**Hand-over note: visit to a builder of CNC woodworking centres**

They need a disc tool changer plate: the turning plate that stores tool holders round its rim. They want it complete, for new machines and as a spare, 50 a year. It lies level with the cutters hanging down. The spindle pushes a holder in radially, lets go and lifts. There is no swap arm, and no power or air at the plate.

**Fixed by the machine**
- 18 stations, 20° apart, for HSK-F63 holders (DIN 69893-6): flange 63 mm across and 26 mm deep; gripper groove 18 mm below the contact face, root 55 mm, flanks at 60°, 72.3 mm over 7 mm pins.
- Drive flange below the plate: 120 mm across, spigot 50 mm by 15 mm long, eight M8 threads on 80 mm.
- A fixed inductive sensor above counts stations. It needs a steel target midway between stations, 210 mm from the axis, its top 25 mm (±1) above the drive flange and at most 1 mm wide.

**Targets**
- 5 kg in every pocket, at up to 30 rpm.
- Tools up to 95 mm across, starting 5 mm below the holder's flange, in neighbouring pockets.
- The spindle can push or pull with 200 N, and may arrive 0.2 mm off a pocket's centre line.
- Rim sag with all pockets full: 0.5 mm at most.
- Empty plate: within a 750 mm circle, 60 mm high, 16 kg, so that one fitter can lift it.
- Wood dust all day, no grease, blown clean weekly.
- A pocket broken in a crash is repaired on site with hand tools, keeping the rest of the plate.
- Station numbers readable from above, and a type label.
- Works cost under €1,500.

We are a machining and sheet-metal shop. Special tooling must pay for itself within a year, and one fitter does the assembly.

---

## What the tools ask of the plate

Eighteen tools of 5 kg hang 900 N round the rim. At 30 rpm each pulls outward with 5 × 0.306 × 3.14² = 15 N. The larger load is the spindle, which may push a holder home with 200 N. With no power at the plate, the grip has to open and close by the holder's own movement.

## Eighteen pockets on a 612 mm circle

Tools of 95 mm would just touch on a radius of 274 mm. The grippers need more. A pair of jaws is 72 mm wide and reaches 85 mm inward of the pocket's centre, where a 20° sector on that small circle is only 67 mm wide. On a radius of 306 mm the sector there is 78 mm wide, which leaves a wall between neighbours. The tools then stand 106 mm apart, with 11 mm between them.

## Choosing the grip and the plate

| Choice | Option | Result |
|---|---|---|
| Grip | One-piece plastic fork that flexes | Loses: a parked tool keeps it bent for weeks, and the plastic relaxes |
| Grip | Two jaws under an open plate, held by their screws | Loses: the tool's weight hangs on screw heads, and nothing keeps the spring in |
| Grip | Two pivoting jaws and a steel spring, between disc and cover | Chosen |
| Plate | Aluminium, 8 mm | Loses: sags about 0.8 mm |
| Plate | Steel, 8 mm | Loses: 0.272 m² × 8 mm × 7.85 = 17 kg for the disc alone |
| Plate | Aluminium, 15 to 17 mm, hollowed from below | Chosen |

The sag comes from 0.35·F·a²/(E·t³), for a plate clamped at a fifth of its radius. With 900 N, 306 mm, 70,000 MPa and 15 mm it gives 0.12 mm. Slots and hollows will add to that.

## A jaw that the holder opens itself

Each jaw carries a 60° rib that seats on both flanks of the gripper groove. The rib's crest has a radius of 29 mm, clear of the groove's root (27.5 mm), and its base has 32.5 mm, clear of the flange (31.5 mm). The throat between the noses is 51 mm, so a holder must part the jaws by 3.5 mm each to pass. Ramps at 23° on the tips start this.

The jaw swings on a sleeve 41 mm inward of the pocket's centre. A slot round a second sleeve, 28 mm further in, stops it shut and at 4.5° open. At the nose that is 4.3 mm, or 0.8 mm more than needed.

One compression spring pushes the two tails apart, 34 mm behind the pivots. It has 14 active coils of 1.5 mm wire, 9 mm across, and a rate of 8.7 N/mm.

- Shut: (41.5 − 34) × 8.7 = 65 N.
- Holder passing: 103 N, or 103 × 34/55.3 = 63 N at each nose.
- At the open stops: 112 N, 28.7 mm long against 24 mm solid, with about 830 MPa of corrected shear.

The jaw is alike above and below, so one shape, turned over, serves both sides.

## Seats below, cover underneath

The disc's underside has seats 9.5 mm deep for jaws 9.3 mm thick, which leaves 0.2 mm of play. Lands between the seats carry the cover ring. The tool's weight goes from the jaws onto the ring, through its screws into the disc, and on to the drive. A 15 mm slot behind each pocket lets dust fall through.

The sleeves are 7.5 mm long and the M5 heads 5 mm high. Together they equal the seat plus the 3 mm ring, so the heads end flush with the ring's underside.

At the tooth tips the ring's screws are countersunk. A cap head there would leave 0.7 mm beside a 95 mm tool. Tightened to 8 Nm, an M6 screw pulls with about 6,700 N. The smallest permitted head, 11.3 mm across, bears on about 50 mm² round its 8 mm hole. That is about 130 MPa, too much for soft aluminium plate, so the ring is stainless.

Eighteen closed cells behind the seats, 12 mm deep, take out 1.2 kg. Over the drive the disc is 15 mm thick, the length of the spigot.

## Counting points and numbers

An M6x30 cone-point screw goes up through ring and disc between each two stations. Its head seats on the ring, so the point stands 30 − 3 − 2 = 25 mm above the drive flange, with a 0.6 mm flat. The same screw helps to hold the ring, and a thin nut locks it. A bent flag behind each pocket takes the station number. It stands 10 mm high on the upright face that looks outward, above the flag's screw. The laser engraves it in the flat blank, and black paint fills it after plating. From straight above an upright face is seen edge on, so the mill cuts the number again, 10 mm high and 0.3 mm deep, into the disc's top just outside the flag. The model leaves out numbers and print. The type label names maker, type, serial number and year, then the limits: HSK-F63, 5 kg and 95 mm for each tool, 30 rpm.

## Fifty plates, 1,800 jaws

| Piece | Material | Process | What it asks of the shape |
|---|---|---|---|
| Disc | Aluminium 5083 | Plasma-cut round, turned, milled from both sides, numbers engraved, tapped | Bore and drive seat in one setting; seat floors and fork threads in one setting; round inside corners |
| Fork jaw, 36 | Acetal | Milled, tumbled | Pivot, stop and rib in one setting; flanks for stock angle cutters |
| Fork spring, 18 | Spring steel | Coiled, ends ground, phosphated | Fits the 9.5 mm space |
| Cover ring | Stainless 304 | Laser cut, edges broken, countersunk | Clearance holes only |
| Number flag, 18 | Steel S355 | Laser engraved and cut, bent, zinc plated, number painted | Hole and number clear of the bend |
| Type label | PET film | Printed, laser cut | Round corners |

A mould for the jaws, at an assumed €8,000, would put €160 on each plate in the first year, over a tenth of the cost aim. Milling needs no such outlay. The mould would still pay for itself within the year if it saved more than 8,000/1,800 = €4.44 a jaw, so both ways must be costed before milling is settled. The cost aim settles the pivots: plain spacer sleeves under standard M5x16 screws, 72 of each, in place of turned shoulder pins. All other screws, nuts and washers are bought too.

## Building it underside up

1. Screw the sleeves to the disc with thread locker, 4 Nm.
2. Drop the jaws over them. The 8.5 mm heads pass through the 10.1 mm pivot holes.
3. Squeeze each spring into its notches.
4. Lay on the ring and fit its 54 screws, 8 Nm.
5. Turn the plate over; fit lock nuts, flags and label.
6. Try every pocket with a holder.

## Check against the brief

| Target | Verdict |
|---|---|
| 18 stations, HSK-F63 groove | Met: 360°/18 = 20°; the flanks of rib and groove run to the same radius, 72.3/2 − 3.5 − 7 = 25.65 mm |
| Drive | Met: bore 50 H7, eight 9 mm holes on 80 mm |
| Sensor target | Met: midway between stations, 210 mm from the axis; 25 mm, about ±0.7 with the tolerances of screw, ring and recess; 0.6 mm wide |
| 95 mm tools | Met: 11 mm apart; ring flush round the pockets |
| 5 kg at 30 rpm | To be tested. Without friction, pull-out is estimated at 42 N, against 15 N from turning and about 10 N from the tool's weight |
| 200 N push and pull | To be tested: estimated 100 N in and 135 N out at a friction of 0.3 |
| 0.2 mm off line | Met: the 64 mm pocket leaves 0.5 mm a side, at least 0.25 mm after tolerances |
| Sag 0.5 mm | To be tested: 0.12 mm for a solid plate |
| 750 mm circle, 60 mm high | Met: 665 mm over the jaw tips, 52 mm |
| 16 kg | Met: disc 7.6, ring 4.4, jaws 0.9 and the rest 1.2 make 14.1 kg; 14.3 kg allowed |
| Dust, no grease | Runs dry; nothing is sealed, so dust is to be tested |
| Repair on site | Met for jaws and springs, which lift out with hand tools; missed if a tooth is bent, which needs a new disc. Before release, the teeth of disc and ring must become replaceable on site; strength, sag, mass and cost are then to be worked out again. The model still has the teeth in one piece with disc and ring |
| Numbers and label | To be tested for reading from above: numbers 10 mm high on the flags and on the disc's top, printed label on the disc |
| €1,500 | Not costed, so the works cost has yet to be added up; served by jaws of one shape, bought sleeves and standard screws |

Weak spots still open: the jaws wear, and break first in a crash. How many tool changes they last must be tested before release. Changing a jaw means taking the plate off the drive and removing the whole ring. The countersinks leave a land of only 0.25 mm in the ring; what remains of it after the tolerances of sheet and countersink is to be worked out.

design.py (build123d, millimetres) builds the pieces and their assembly, and ends with product, the parts list, where each made piece names the folder of its shop programs. Its other words: bodies: what moves as one, the first standing still; joins: how the copies of a body hold; joints: a tree, each at 0 in the pose drawn; stops: copies that meet at the end of a range; springs: their two ends; order: each copy with the way it comes from, and how far; show: about six seconds of the product at work; stands: false if it is held, hung or bolted down; mounted: what a wall, door or bench holds; spins: how it spins; part_of: the larger machine; carries: the load of its use; yearly: how many are made in a year; spec: the ratings, loads, sizes and flows of such a product; tolerances: datums, sizes and fits that matter, by piece.

FILE: design.py
"""Disc tool changer plate with 18 forks for HSK-F63 tool holders, each a pair of jaws that a spring closes."""
from math import asin, degrees, hypot, radians, sin, tan

from build123d import *


# Stations: pocket 1 lies on +X, the teeth lie midway between the pockets
STATIONS = 18
INDEX = 360 / STATIONS
TOOTH = INDEX / 2
PITCH_R = 306
POCKET_R = 32  # clears the 63 flange of HSK-F63
POCKET_FLARE = 5
SLOT_W, SLOT_END, SLOT_CORNER = 15, 240, 2

# Disc
DISC_R, DISC_T = 325, 16
CROWN_R, CROWN_H = 215, 1
CROWN_Z = DISC_T + CROWN_H
RECESS_R, RECESS_FLOOR_R, RECESS_DEPTH = 155, 152, 2
BEVEL_H, BEVEL_ANGLE = 5, 30
CORNER_R = 3
EDGE, BREAK = 0.5, 0.3  # chamfers of holes and slots, and of the cut edges round the rim
BORE_D = 50  # H7, on the spigot of the drive flange
BOLTS, BOLT_R, BOLT_D, BOLT_START = 8, 40, 9, 30  # ISO 273 clearance for M8
SEAT_DEPTH = 9.5
SEAT_BACK, SEAT_MOUTH_R, SEAT_W = 219, 270, 74  # each seat leaves its jaws room to swing
SEAT_CORNER = 6.5
LAND_W = 14  # lands between the seats carry the cover
CELL_FROM, CELL_TO, CELL_CORNER, CELL_DEPTH = 174, 215, 11, 12  # cells save mass; walls all round and the cover keep chips out
THREAD_LEAD = 0.2  # where the fork screws enter
TIP_SINK = 9  # clears the cone of the tip screw

# Screws
FORK_SCREW, COVER_SCREW, FLAG_SCREW = 5, 6, 4
FORK_ROWS, FORK_SCREW_Y = (237, 265), 26
TIP_SCREW_R, COVER_SCREW_R, POINTER_R, FLAG_SCREW_R = 304.5, 251, 210, 167
HEAD_D, HEAD_H, SOCKET_AF, SOCKET_DEPTH = 10, 6, 5, 3.3  # head of ISO 4762 M6
POINTER_L, POINTER_PITCH, POINT_FLAT = 30, 1, 0.6
FLAG_THREAD = 9  # depth of the blind thread

# Fork, round the pocket's centre: two like jaws, one turned over. Each swings on its front screw and stops on its rear one
STOP_X, PIVOT_X = (row - PITCH_R for row in FORK_ROWS)
FORK_HOLES = [(x, y) for x in (STOP_X, PIVOT_X) for y in (-FORK_SCREW_Y, FORK_SCREW_Y)]
ARM_PLAY = 0.2  # between jaws and disc
FORK_T = SEAT_DEPTH - ARM_PLAY
GROOVE_APEX, FLANK = 25.65, 30  # both flanks of the rib seat in the gripper groove of HSK-F63, DIN 69893-6: 72.3 over 7 mm pins
CREST_R, RIB_DEPTH, THROAT = 29, 3.5, 51
JAW_R = CREST_R + RIB_DEPTH  # clears the 63 flange
JAW_X, GRIP = 1.5, 0.5  # centre of the rib: an empty jaw closes this far past the middle
RIB_LAND, RIB_ROOT = (2 * (radius - GROOVE_APEX) * tan(radians(FLANK)) for radius in (CREST_R, JAW_R))
NOSE_X = JAW_X + (CREST_R**2 - (THROAT / 2 + GRIP) ** 2) ** 0.5
HEEL_X = JAW_X - (CREST_R**2 - (SLOT_W / 2 + GRIP) ** 2) ** 0.5
FACET_Y = THROAT / 2 + RIB_DEPTH
TIP_X, TIP_Y, TIP_W, TIP_TAPER = 25, 30, 2, 8
TAIL_X, BACK_Y, TAIL_CORNER = -85, 36, 6
SLEEVE_D, SLEEVE_BORE, SLEEVE_L = 10, 5.1, 7.5  # clamped by the fork screws, as pivots and stops
PIVOT_D, STOP_W, ARM_SWING = 10.1, 10.6, 4.5
STOP_TRAVEL = (PIVOT_X - STOP_X) * sin(radians(ARM_SWING))

# Fork spring: behind the slot, it pushes the jaws' tails apart
SPRING_X, SPRING_D, SPRING_WIRE, SPRING_COILS = -75, 9, 1.5, 14
SPRING_L, SPRING_FREE = 34, 41.5
NOTCH_W, NOTCH_RELIEF = 9.5, 4.2  # its seat in each tail, relieved for the cutter

# Cover ring
COVER_T, COVER_BORE_R, COVER_CORNER = 3, 160, 1
COVER_POCKET_R = 32.5  # clears the 63 flange of HSK-F63
HEAD_ROOM = 9.6  # 9 would not pass all 72 heads of the fork screws when laser cut
COVER_HOLE, COVER_SINK = 7, 13.5  # for M6, ISO 273 coarse and ISO 10642
SINK_HOLE = 8  # the smallest that leaves a land under the countersink

# Number flag and type label
FLAG_W, FLAG_FOOT, FLAG_H, FLAG_T, FLAG_BEND = 15, 20, 26, 2, 3
FLAG_HOLE, FLAG_TOE, WASHER_T = 4.5, 8, 0.8
LABEL_L, LABEL_W, LABEL_T, LABEL_CORNER = 74, 26, 0.2, 2
LABEL_AT, LABEL_TURN = (4, 112), -14

# Heights, counted from the lowest faces: the heads of the cover screws
COVER_Z = HEAD_H
DISC_Z = COVER_Z + COVER_T
SEAT_Z = DISC_Z + SEAT_DEPTH
FORK_Z = DISC_Z + FORK_T / 2
TOP_Z = DISC_Z + CROWN_Z


def polar(radius, angle):
    return Vector(radius, 0).rotate(Axis.Z, angle)


def star(pocket_r, corner):
    """The rim with its flared pockets."""
    side = Vector(PITCH_R, 0) + polar(pocket_r, 90 + POCKET_FLARE)
    mouth = side + polar(pocket_r, POCKET_FLARE)
    with BuildSketch() as pocket:
        with BuildLine():
            ThreePointArc(side, (PITCH_R - pocket_r, 0), (side.X, -side.Y))
            Polyline(side, mouth, (mouth.X, -mouth.Y), (side.X, -side.Y))
        make_face()
    with BuildSketch() as rim:
        Circle(DISC_R)
        with PolarLocations(0, STATIONS):
            add(pocket.sketch, mode=Mode.SUBTRACT)
        fillet(rim.vertices().filter_by(lambda v: hypot(v.X, v.Y) > DISC_R - 1), corner)
    return rim.sketch


def slots(width=SLOT_W):
    """The radial slots behind the pockets."""
    start = SLOT_END + SLOT_W / 2
    with BuildSketch() as sketch:
        with PolarLocations((start + PITCH_R) / 2, STATIONS):
            SlotCenterToCenter(PITCH_R - start, width)
    return sketch.sketch


def slotted_star(pocket_r, corner):
    with BuildSketch() as rim:
        add(star(pocket_r, corner))
        add(slots(), mode=Mode.SUBTRACT)
        fillet(rim.vertices().filter_by(lambda v: abs(hypot(v.X, v.Y) - PITCH_R + pocket_r) < SLOT_CORNER), SLOT_CORNER)
    return rim.sketch


def lands():
    """What stays of the disc's underside round the fork seats."""
    with BuildSketch() as sketch:
        Circle(SEAT_MOUTH_R)
        with PolarLocations((COVER_SCREW_R + TIP_SCREW_R) / 2, STATIONS, TOOTH):
            SlotCenterToCenter(TIP_SCREW_R - COVER_SCREW_R, LAND_W)
        fillet(sketch.vertices().filter_by(lambda v: hypot(v.X, v.Y) < SEAT_MOUTH_R + 1), SEAT_CORNER)
        with PolarLocations(SEAT_BACK, STATIONS):
            RectangleRounded(DISC_R - SEAT_BACK, SEAT_W, SEAT_CORNER, align=(Align.MIN, Align.CENTER), mode=Mode.SUBTRACT)
    return sketch.sketch


def cell():
    """The hollow behind the first seat."""
    side = [(x, x * tan(radians(TOOTH)) - LAND_W / 2) for x in (CELL_FROM, CELL_TO)]
    with BuildSketch() as sketch:
        Polygon(*[(x, -y) for x, y in side], *side[::-1], align=None)
        fillet(sketch.vertices(), CELL_CORNER)
    return sketch.sketch


def make_disc():
    with BuildPart() as disc:
        with BuildSketch(Plane.XY.offset(SEAT_DEPTH)):
            add(star(POCKET_R, CORNER_R))
        extrude(amount=DISC_T - SEAT_DEPTH - BEVEL_H)
        extrude(disc.faces().sort_by(Axis.Z)[-1], BEVEL_H, taper=BEVEL_ANGLE)
        extrude(slotted_star(POCKET_R, CORNER_R), DISC_T, mode=Mode.INTERSECT)
        chamfer(disc.faces().sort_by(Axis.Z)[0].edges(), BREAK)
        extrude(lands(), SEAT_DEPTH)
        with BuildSketch(), PolarLocations(0, STATIONS):
            add(cell())
        extrude(amount=CELL_DEPTH, mode=Mode.SUBTRACT)
        with Locations((0, 0, DISC_T + CROWN_H / 2)):
            Cone(CROWN_R + CROWN_H, CROWN_R, CROWN_H)
        with Locations((0, 0, RECESS_DEPTH / 2)):
            Cone(RECESS_R, RECESS_FLOOR_R, RECESS_DEPTH, mode=Mode.SUBTRACT)
        # Broken top edges of the slots
        with BuildSketch(Plane.XY.offset(DISC_T).reverse()):
            add(slots(SLOT_W + 2 * EDGE))
        extrude(amount=2 * EDGE, taper=45, mode=Mode.SUBTRACT)
        # Drive flange
        Hole(BORE_D / 2)
        with PolarLocations(BOLT_R, BOLTS, BOLT_START):
            Hole(BOLT_D / 2)
        chamfer(disc.edges().filter_by(GeomType.CIRCLE).filter_by(lambda e: (e @ 0).length < 2 * BOLT_R), EDGE)
        # Threads of the pointed screws and the flags
        with Locations((0, 0, CROWN_Z)):
            with PolarLocations(POINTER_R, STATIONS, TOOTH):
                CounterSinkHole(COVER_SCREW / 2, COVER_SCREW / 2 + EDGE, counter_sink_angle=90)
            with PolarLocations(FLAG_SCREW_R, STATIONS):
                CounterSinkHole(FLAG_SCREW / 2, FLAG_SCREW / 2 + EDGE, FLAG_THREAD, 90)
        # Threads of the cover and the forks
        with Locations((0, 0, DISC_T)):
            for radius in (COVER_SCREW_R, TIP_SCREW_R):
                with PolarLocations(radius, STATIONS, TOOTH):
                    CounterSinkHole(COVER_SCREW / 2, COVER_SCREW / 2 + EDGE, counter_sink_angle=90)
            with PolarLocations(PITCH_R, STATIONS), Locations(*FORK_HOLES):
                CounterSinkHole(FORK_SCREW / 2, FORK_SCREW / 2 + EDGE, counter_sink_angle=90)
        with Locations(Rot(X=180)), PolarLocations(TIP_SCREW_R, STATIONS, TOOTH):
            CounterSinkHole(COVER_SCREW / 2, TIP_SINK / 2, counter_sink_angle=90)
        with Locations(*fork_screws(SEAT_DEPTH + THREAD_LEAD / 2)):
            Cone(FORK_SCREW / 2 + THREAD_LEAD, FORK_SCREW / 2, THREAD_LEAD, mode=Mode.SUBTRACT)
    return disc.part


def jaw_outline():
    """Tail, pointed tip and the crest of the rib, with the notch for the spring."""
    heel, nose = (HEEL_X, SLOT_W / 2), (NOSE_X, THROAT / 2)
    with BuildSketch() as sketch:
        with BuildLine():
            Polyline(heel, (TAIL_X, SLOT_W / 2), (TAIL_X, BACK_Y), (TIP_X - TIP_TAPER, BACK_Y), (TIP_X, TIP_Y + TIP_W), (TIP_X, TIP_Y), nose)
            RadiusArc(nose, heel, -CREST_R)
        make_face()
        fillet(sketch.vertices().sort_by_distance((TAIL_X, BACK_Y))[0], TAIL_CORNER)
        with Locations((SPRING_X, SPRING_L / 2)):
            Rectangle(NOTCH_W, SPRING_L, align=(Align.CENTER, Align.MAX), mode=Mode.SUBTRACT)
            SlotOverall(NOTCH_W + NOTCH_RELIEF, NOTCH_RELIEF, align=(Align.CENTER, Align.MAX), mode=Mode.SUBTRACT)
    return sketch.sketch


def stop_slot():
    """Its ends meet the rear sleeve with the jaw shut and wide open."""
    with BuildSketch() as sketch, Locations((STOP_X, FORK_SCREW_Y + STOP_TRAVEL / 2)):
        SlotOverall(SLEEVE_D + STOP_TRAVEL, STOP_W, rotation=90)
    return sketch.sketch


def make_fork_jaw():
    land, root = RIB_LAND / 2, RIB_ROOT / 2
    with BuildPart() as jaw:
        extrude(jaw_outline(), FORK_T / 2, dir=(0, 0, 1))
        # The rib's flank
        with BuildSketch(Plane.XZ.offset(GRIP)), Locations((JAW_X, 0)):
            Polygon((0, land), (CREST_R, land), (JAW_R, root), (JAW_R, FORK_T), (0, FORK_T), align=None)
        revolve(axis=Axis((JAW_X, -GRIP, 0), (0, 0, 1)), mode=Mode.SUBTRACT)
        # It runs straight out through the throat, and leaves a facet on the nose
        with BuildSketch(Plane.YZ):
            Polygon((0, land), (THROAT / 2, land), (FACET_Y, root), (FACET_Y, FORK_T), (0, FORK_T), align=None)
        extrude(amount=TIP_X, mode=Mode.SUBTRACT)
        # Pivot and stop
        with Locations((PIVOT_X, FORK_SCREW_Y, FORK_T / 2)):
            CounterSinkHole(PIVOT_D / 2, PIVOT_D / 2 + EDGE, counter_sink_angle=180 - 2 * FLANK)
        extrude(stop_slot(), FORK_T, mode=Mode.SUBTRACT)
        mirror(about=Plane.XY)
    return jaw.part


def make_fork_spring():
    with BuildPart() as spring:
        with BuildSketch():
            Circle(SPRING_D / 2)
            Circle(SPRING_D / 2 - SPRING_WIRE, mode=Mode.SUBTRACT)
        extrude(amount=SPRING_L)
    return spring.part


def make_cover_ring():
    with BuildPart() as cover:
        with BuildSketch():
            add(slotted_star(COVER_POCKET_R, COVER_CORNER))
            Circle(COVER_BORE_R, mode=Mode.SUBTRACT)
        extrude(amount=COVER_T)
        chamfer(cover.faces().filter_by(Axis.Z).edges(), BREAK)
        with PolarLocations(PITCH_R, STATIONS), Locations(*FORK_HOLES):
            Hole(HEAD_ROOM / 2)
        for radius in (POINTER_R, COVER_SCREW_R):
            with PolarLocations(radius, STATIONS, TOOTH):
                Hole(COVER_HOLE / 2)
        with Locations(Rot(X=180)), PolarLocations(TIP_SCREW_R, STATIONS, TOOTH):
            CounterSinkHole(SINK_HOLE / 2, COVER_SINK / 2, counter_sink_angle=90)
    return cover.part


def make_number_flag():
    back = FLAG_TOE - FLAG_FOOT
    with BuildPart() as flag:
        with BuildSketch(Plane.XZ) as section:
            Polygon((back, 0), (FLAG_TOE, 0), (FLAG_TOE, FLAG_T), (back + FLAG_T, FLAG_T), (back + FLAG_T, FLAG_H), (back, FLAG_H), align=None)
            fillet(section.vertices().sort_by_distance((back + FLAG_T, FLAG_T))[0], FLAG_BEND)
            fillet(section.vertices().sort_by_distance((back, 0))[0], FLAG_BEND + FLAG_T)
        extrude(amount=FLAG_W / 2, both=True)
        Hole(FLAG_HOLE / 2)
    return flag.part


def make_type_label():
    with BuildPart() as label:
        with BuildSketch():
            RectangleRounded(LABEL_L, LABEL_W, LABEL_CORNER)
        extrude(amount=LABEL_T)
    return label.part


def ring(radius, z, start=0):
    """One place at each station."""
    return [Rot(Z=start + i * INDEX) * Pos(radius, 0, z) for i in range(STATIONS)]


def fork_screws(z):
    return [place * Pos(hole) for place in ring(PITCH_R, z) for hole in FORK_HOLES]


def cover_screws(z):
    return [place for radius in (POINTER_R, COVER_SCREW_R, TIP_SCREW_R) for place in ring(radius, z, TOOTH)]


def copies(name, each=1):
    return [f"{name}-{i + 1}" for i in range(each * STATIONS)]


# Bought parts
def socket_screw(d, length, head, key, depth, point=EDGE):
    """A screw from the half section of its head, as (radius, height) points from the shank up."""
    top = head[-1][1]
    with BuildPart() as screw:
        with BuildSketch(Plane.XZ):
            Polygon((0, -length), (d / 2 - point, -length), (d / 2, point - length), *head, (0, top), align=None)
        revolve()
        with BuildSketch(Plane.XY.offset(top)):
            RegularPolygon(key / 2, 6, major_radius=False)
        extrude(amount=-depth, mode=Mode.SUBTRACT)
    return screw.part


def cap_screw(d, length, head_d, key, point=EDGE):
    """ISO 4762."""
    return socket_screw(d, length, [(d / 2, 0), (head_d / 2, 0), (head_d / 2, d - EDGE), (head_d / 2 - EDGE, d)], key, 0.55 * d, point)


def make_fork_screw():
    return cap_screw(FORK_SCREW, 16, 8.5, 4)


def make_cover_screw():
    return cap_screw(COVER_SCREW, 20, HEAD_D, SOCKET_AF)


def make_pointed_screw():
    """ISO 4762 with the cone point of ISO 4753."""
    return cap_screw(COVER_SCREW, POINTER_L, HEAD_D, SOCKET_AF, (COVER_SCREW - POINT_FLAT) / 2)


def make_tip_screw():
    """ISO 10642 M6x18."""
    return socket_screw(COVER_SCREW, 18, [(COVER_SCREW / 2, -3.72), (6.72, 0)], 4, 2.6)


def make_flag_screw():
    """ISO 7380 M4x10."""
    with BuildPart() as screw:
        add(socket_screw(FLAG_SCREW, 10, [(FLAG_SCREW / 2, 0), (3.8, 0), (3.8, 2.2)], 2.5, 1.3))
        with BuildSketch(Plane.XZ):
            with BuildLine():
                dome = RadiusArc((1.6, 2.2), (3.8, 0.3), 4.4)
                Polyline(dome @ 0, (3.8, 2.2), dome @ 1)
            make_face()
        revolve(mode=Mode.SUBTRACT)
    return screw.part


def make_sleeve():
    """Spacer sleeve for M5."""
    with BuildPart() as sleeve:
        with BuildSketch():
            Circle(SLEEVE_D / 2)
        extrude(amount=SLEEVE_L)
        chamfer(sleeve.edges().filter_by(GeomType.CIRCLE), BREAK)
        Hole(SLEEVE_BORE / 2)
    return sleeve.part


def make_washer():
    """ISO 7089 M4."""
    with BuildPart() as washer:
        with BuildSketch():
            Circle(9 / 2)
            Circle(4.3 / 2, mode=Mode.SUBTRACT)
        extrude(amount=WASHER_T)
    return washer.part


def make_lock_nut():
    """ISO 4035 M6."""
    flats, height = 10, 3
    with BuildPart() as nut:
        with BuildSketch():
            Circle(flats / 2 + 1)
        extrude(amount=height)
        chamfer(nut.edges().filter_by(GeomType.CIRCLE), 0.9)
        with BuildSketch():
            RegularPolygon(flats / 2, 6, major_radius=False)
        extrude(amount=height, mode=Mode.INTERSECT)
        Hole(COVER_SCREW / 2)
    return nut.part


if __name__ == "__main__":
    jaw, spring, sleeve, flag, pointer = make_fork_jaw(), make_fork_spring(), make_sleeve(), make_number_flag(), make_pointed_screw()
    fork_screw, cover_screw, tip_screw = make_fork_screw(), make_cover_screw(), make_tip_screw()
    flag_screw, washer, nut = make_flag_screw(), make_washer(), make_lock_nut()
    sleeve_places = fork_screws(SEAT_Z - SLEEVE_L)
    upward = Rot(X=180)
    assembly = Compound(children=[
        Location((0, 0, DISC_Z)) * make_disc(),  # Disc-1
        Location((0, 0, COVER_Z)) * make_cover_ring(),  # Cover ring-1
        Location((*LABEL_AT, TOP_Z), LABEL_TURN) * make_type_label(),  # Type label-1
        *[place * Rot(X=turn) * jaw for place in ring(PITCH_R, FORK_Z) for turn in (0, 180)],  # Fork jaw
        *[place * Pos(SPRING_X, SPRING_L / 2) * Rot(X=90) * spring for place in ring(PITCH_R, FORK_Z)],  # Fork spring
        *[place * sleeve for place in sleeve_places],  # Sleeve
        *[place * upward * fork_screw for place in sleeve_places],  # Fork screw
        *[place * upward * tip_screw for place in ring(TIP_SCREW_R, COVER_Z, TOOTH)],  # Tip screw
        *[place * upward * cover_screw for place in ring(COVER_SCREW_R, COVER_Z, TOOTH)],  # Cover screw
        *[place * upward * pointer for place in ring(POINTER_R, COVER_Z, TOOTH)],  # Pointed screw
        *[place * Rot(Z=30) * nut for place in ring(POINTER_R, TOP_Z, TOOTH)],  # Lock nut
        *[place * flag for place in ring(FLAG_SCREW_R, TOP_Z)],  # Number flag
        *[place * washer for place in ring(FLAG_SCREW_R, TOP_Z + FLAG_T)],  # Washer
        *[place * flag_screw for place in ring(FLAG_SCREW_R, TOP_Z + FLAG_T + WASHER_T)],  # Flag screw
    ])

PASSING = degrees(asin((CREST_R - THROAT / 2) / (NOSE_X - PIVOT_X)))  # the jaws' swing as a holder passes their noses
SIDES = {"left": 1, "right": -1}
# Each arm of a fork: its name, side and station, its jaw and the sleeve that stops it
ARMS = [(f"{side} arm {i + 1}", sign, place, f"Fork jaw-{2 * i + k + 1}", f"Sleeve-{4 * i + 2 - k}")
        for i, place in enumerate(ring(PITCH_R, FORK_Z)) for k, (side, sign) in enumerate(SIDES.items())]
UP, DOWN = [0, 0, 1], [0, 0, -1]


def snap(station):
    """The arms of one fork open and close, as they do when the machine pushes a holder past their noses."""
    return [{"move": {f"{side} arm {station}": angle for side in SIDES}, "seconds": 0.5} for angle in (PASSING, 0)]


def positions(zone, places, **more):
    """The position tolerance of the round feature at each place."""
    return [{"at": list(place.position), "position": zone, **more} for place in places]


product = {
    "name": "18-position disc tool changer plate",
    "yearly": 50,
    "pieces": {
        "Disc": {"folder": "disc", "material": "aluminium 5083", "finish": "aluminium"},
        "Cover ring": {"folder": "cover_ring", "material": "stainless steel 304", "finish": "stainless steel"},
        "Fork jaw": {"folder": "fork_jaw", "material": "acetal (POM)", "finish": "black plastic"},
        "Fork spring": {"folder": "fork_spring", "material": "spring steel", "finish": "blackened steel"},
        "Number flag": {"folder": "number_flag", "material": "structural steel S355", "finish": "zinc steel"},
        "Type label": {"folder": "type_label", "material": "PET", "finish": "white plastic"},
        "Fork screw": {"bought": "ISO4762 M5x16", "finish": "stainless steel"},
        "Tip screw": {"bought": "ISO10642 M6x18", "finish": "blackened steel"},
        "Cover screw": {"bought": "ISO4762 M6x20", "finish": "blackened steel"},
        "Pointed screw": {"bought": "cone point socket cap screw M6x30, class 8.8", "material": "bolt steel 23MnB4", "finish": "blackened steel",
                          "threads": [{"male": True, "d": COVER_SCREW, "pitch": POINTER_PITCH, "from": [0, 0, 0], "to": [0, 0, COVER_SCREW / 2 - POINTER_L]}]},
        "Sleeve": {"bought": "spacer sleeve 10 x 5.1 x 7.5", "material": "stainless steel 303", "finish": "stainless steel"},
        "Lock nut": {"bought": "ISO4035 M6", "finish": "blackened steel"},
        "Flag screw": {"bought": "ISO7380 M4x10", "finish": "zinc steel"},
        "Washer": {"bought": "ISO7089 M4", "finish": "zinc steel"},
    },
    "part_of": "CNC woodworking centre",
    "stands": False,
    "mounted": ["Disc-1"],  # on the drive flange, by eight M8 screws of the machine
    "spins": {"axis": UP, "at": [0, 0, 0]},  # it does not spin freely: the machine's servo bears it, indexes it and holds it at each station
    "joins": [["Type label-1", "Disc-1", "glue"]],
    "bodies": {"plate": ["Disc-1"], **{name: [jaw] for name, _, _, jaw, _ in ARMS}},
    "joints": [{"name": name, "type": "hinge", "on": "plate", "moves": name, "at": (place * Pos(PIVOT_X, sign * FORK_SCREW_Y)).position,
                "axis": [0, 0, sign], "range": [0, ARM_SWING]} for name, sign, place, _, _ in ARMS],
    "stops": [{"joint": name, "at": angle, "between": [jaw, stop]} for name, _, _, jaw, stop in ARMS for angle in (0, ARM_SWING)],
    "springs": [{"copy": f"Fork spring-{i}", "from": [f"left arm {i}", (place * Pos(SPRING_X, SPRING_L / 2)).position],
                 "to": [f"right arm {i}", (place * Pos(SPRING_X, -SPRING_L / 2)).position]} for i, place in enumerate(ring(PITCH_R, FORK_Z), 1)],
    "order": [
        {"put": ["Disc-1"]},
        {"put": copies("Sleeve", 4), "from": DOWN, "travel": 20},
        {"put": copies("Fork screw", 4), "from": DOWN, "travel": 25},  # 4 Nm, thread locker
        {"put": copies("Fork jaw", 2), "from": DOWN, "travel": 20},
        {"put": copies("Fork spring"), "from": DOWN, "travel": 20},  # squeezed to length and pushed into the notches
        {"put": ["Cover ring-1"], "from": DOWN, "travel": 20},
        {"put": copies("Tip screw") + copies("Cover screw") + copies("Pointed screw"), "from": DOWN, "travel": 40},  # 8 Nm, thread locker
        {"put": copies("Lock nut"), "from": UP, "travel": 20},
        {"put": copies("Number flag"), "from": UP, "travel": 20},
        {"put": copies("Washer"), "from": UP, "travel": 30},
        {"put": copies("Flag screw"), "from": UP, "travel": 40},  # 2 Nm, thread locker
        {"put": ["Type label-1"], "from": UP, "travel": 30},
    ],
    "show": [*snap(15), {"move": {"spin": 3 * INDEX}, "seconds": 1.5}, *snap(12), {"move": {"spin": 10 * INDEX}, "seconds": 2.5}],
    "carries": [{"on": copies("Fork jaw", 2)[2 * i:2 * i + 2], "newtons": 50} for i in range(STATIONS)],  # a 5 kg tool in every pocket
    "spec": {
        "size": [2 * (PITCH_R + TIP_X), 2 * (PITCH_R + TIP_X), TOP_Z + FLAG_H], "grams": 14300, "rpm": 30,
        "mates": [["Disc-1", f"PCD {2 * BOLT_R}"], ["Fork jaw-1", "HSK-F63 gripper"]],
        "loads": [{"on": "Fork jaw-1", "newtons": 200, "way": [-1, 0, 0]}],  # the spindle pushes a holder home, with twice the force that the snap takes
    },
    "tolerances": {
        "Disc": {"general": "ISO 2768-mK", "datums": [[2 * BOLT_R, 0, RECESS_DEPTH], [0, BORE_D / 2, DISC_T / 2]],  # flange seat and bore
                 "features": [{"at": [0, BORE_D / 2, DISC_T / 2], "size": "H7", "ra": 1.6},
                              {"at": [FLAG_SCREW_R, 0, 0], "place": 0.05}, {"at": [FORK_ROWS[0], 0, SEAT_DEPTH], "place": 0.05},
                              # Every station: the pocket, and the threads for fork and cover
                              *positions(0.2, ring(PITCH_R, SEAT_DEPTH + EDGE), d=2 * POCKET_R),
                              *positions(0.1, fork_screws(DISC_T - BEVEL_H)),
                              *positions(0.2, cover_screws(DISC_T / 2))]},
        "Fork jaw": {"general": "ISO 2768-fK", "datums": [[PIVOT_X, SLOT_W, FORK_T / 2], [PIVOT_X, FORK_SCREW_Y + PIVOT_D / 2, 0], [PIVOT_X, BACK_Y, 0]],  # top, pivot and back
                     "features": [{"at": [PIVOT_X, SLOT_W, -FORK_T / 2], "place": 0.05}, {"at": [PIVOT_X, FORK_SCREW_Y, 0], "size": "H9"},
                                  {"at": [JAW_X, CREST_R - GRIP, 0], "size": "JS10", "position": 0.1}]},
        "Cover ring": {"general": "ISO 2768-mK", "datums": [[POINTER_R, 0, COVER_T], [COVER_BORE_R, 0, COVER_T / 2]],
                       "features": positions(0.5, fork_screws(COVER_T / 2) + cover_screws(COVER_T - 0.1))},
    },
}
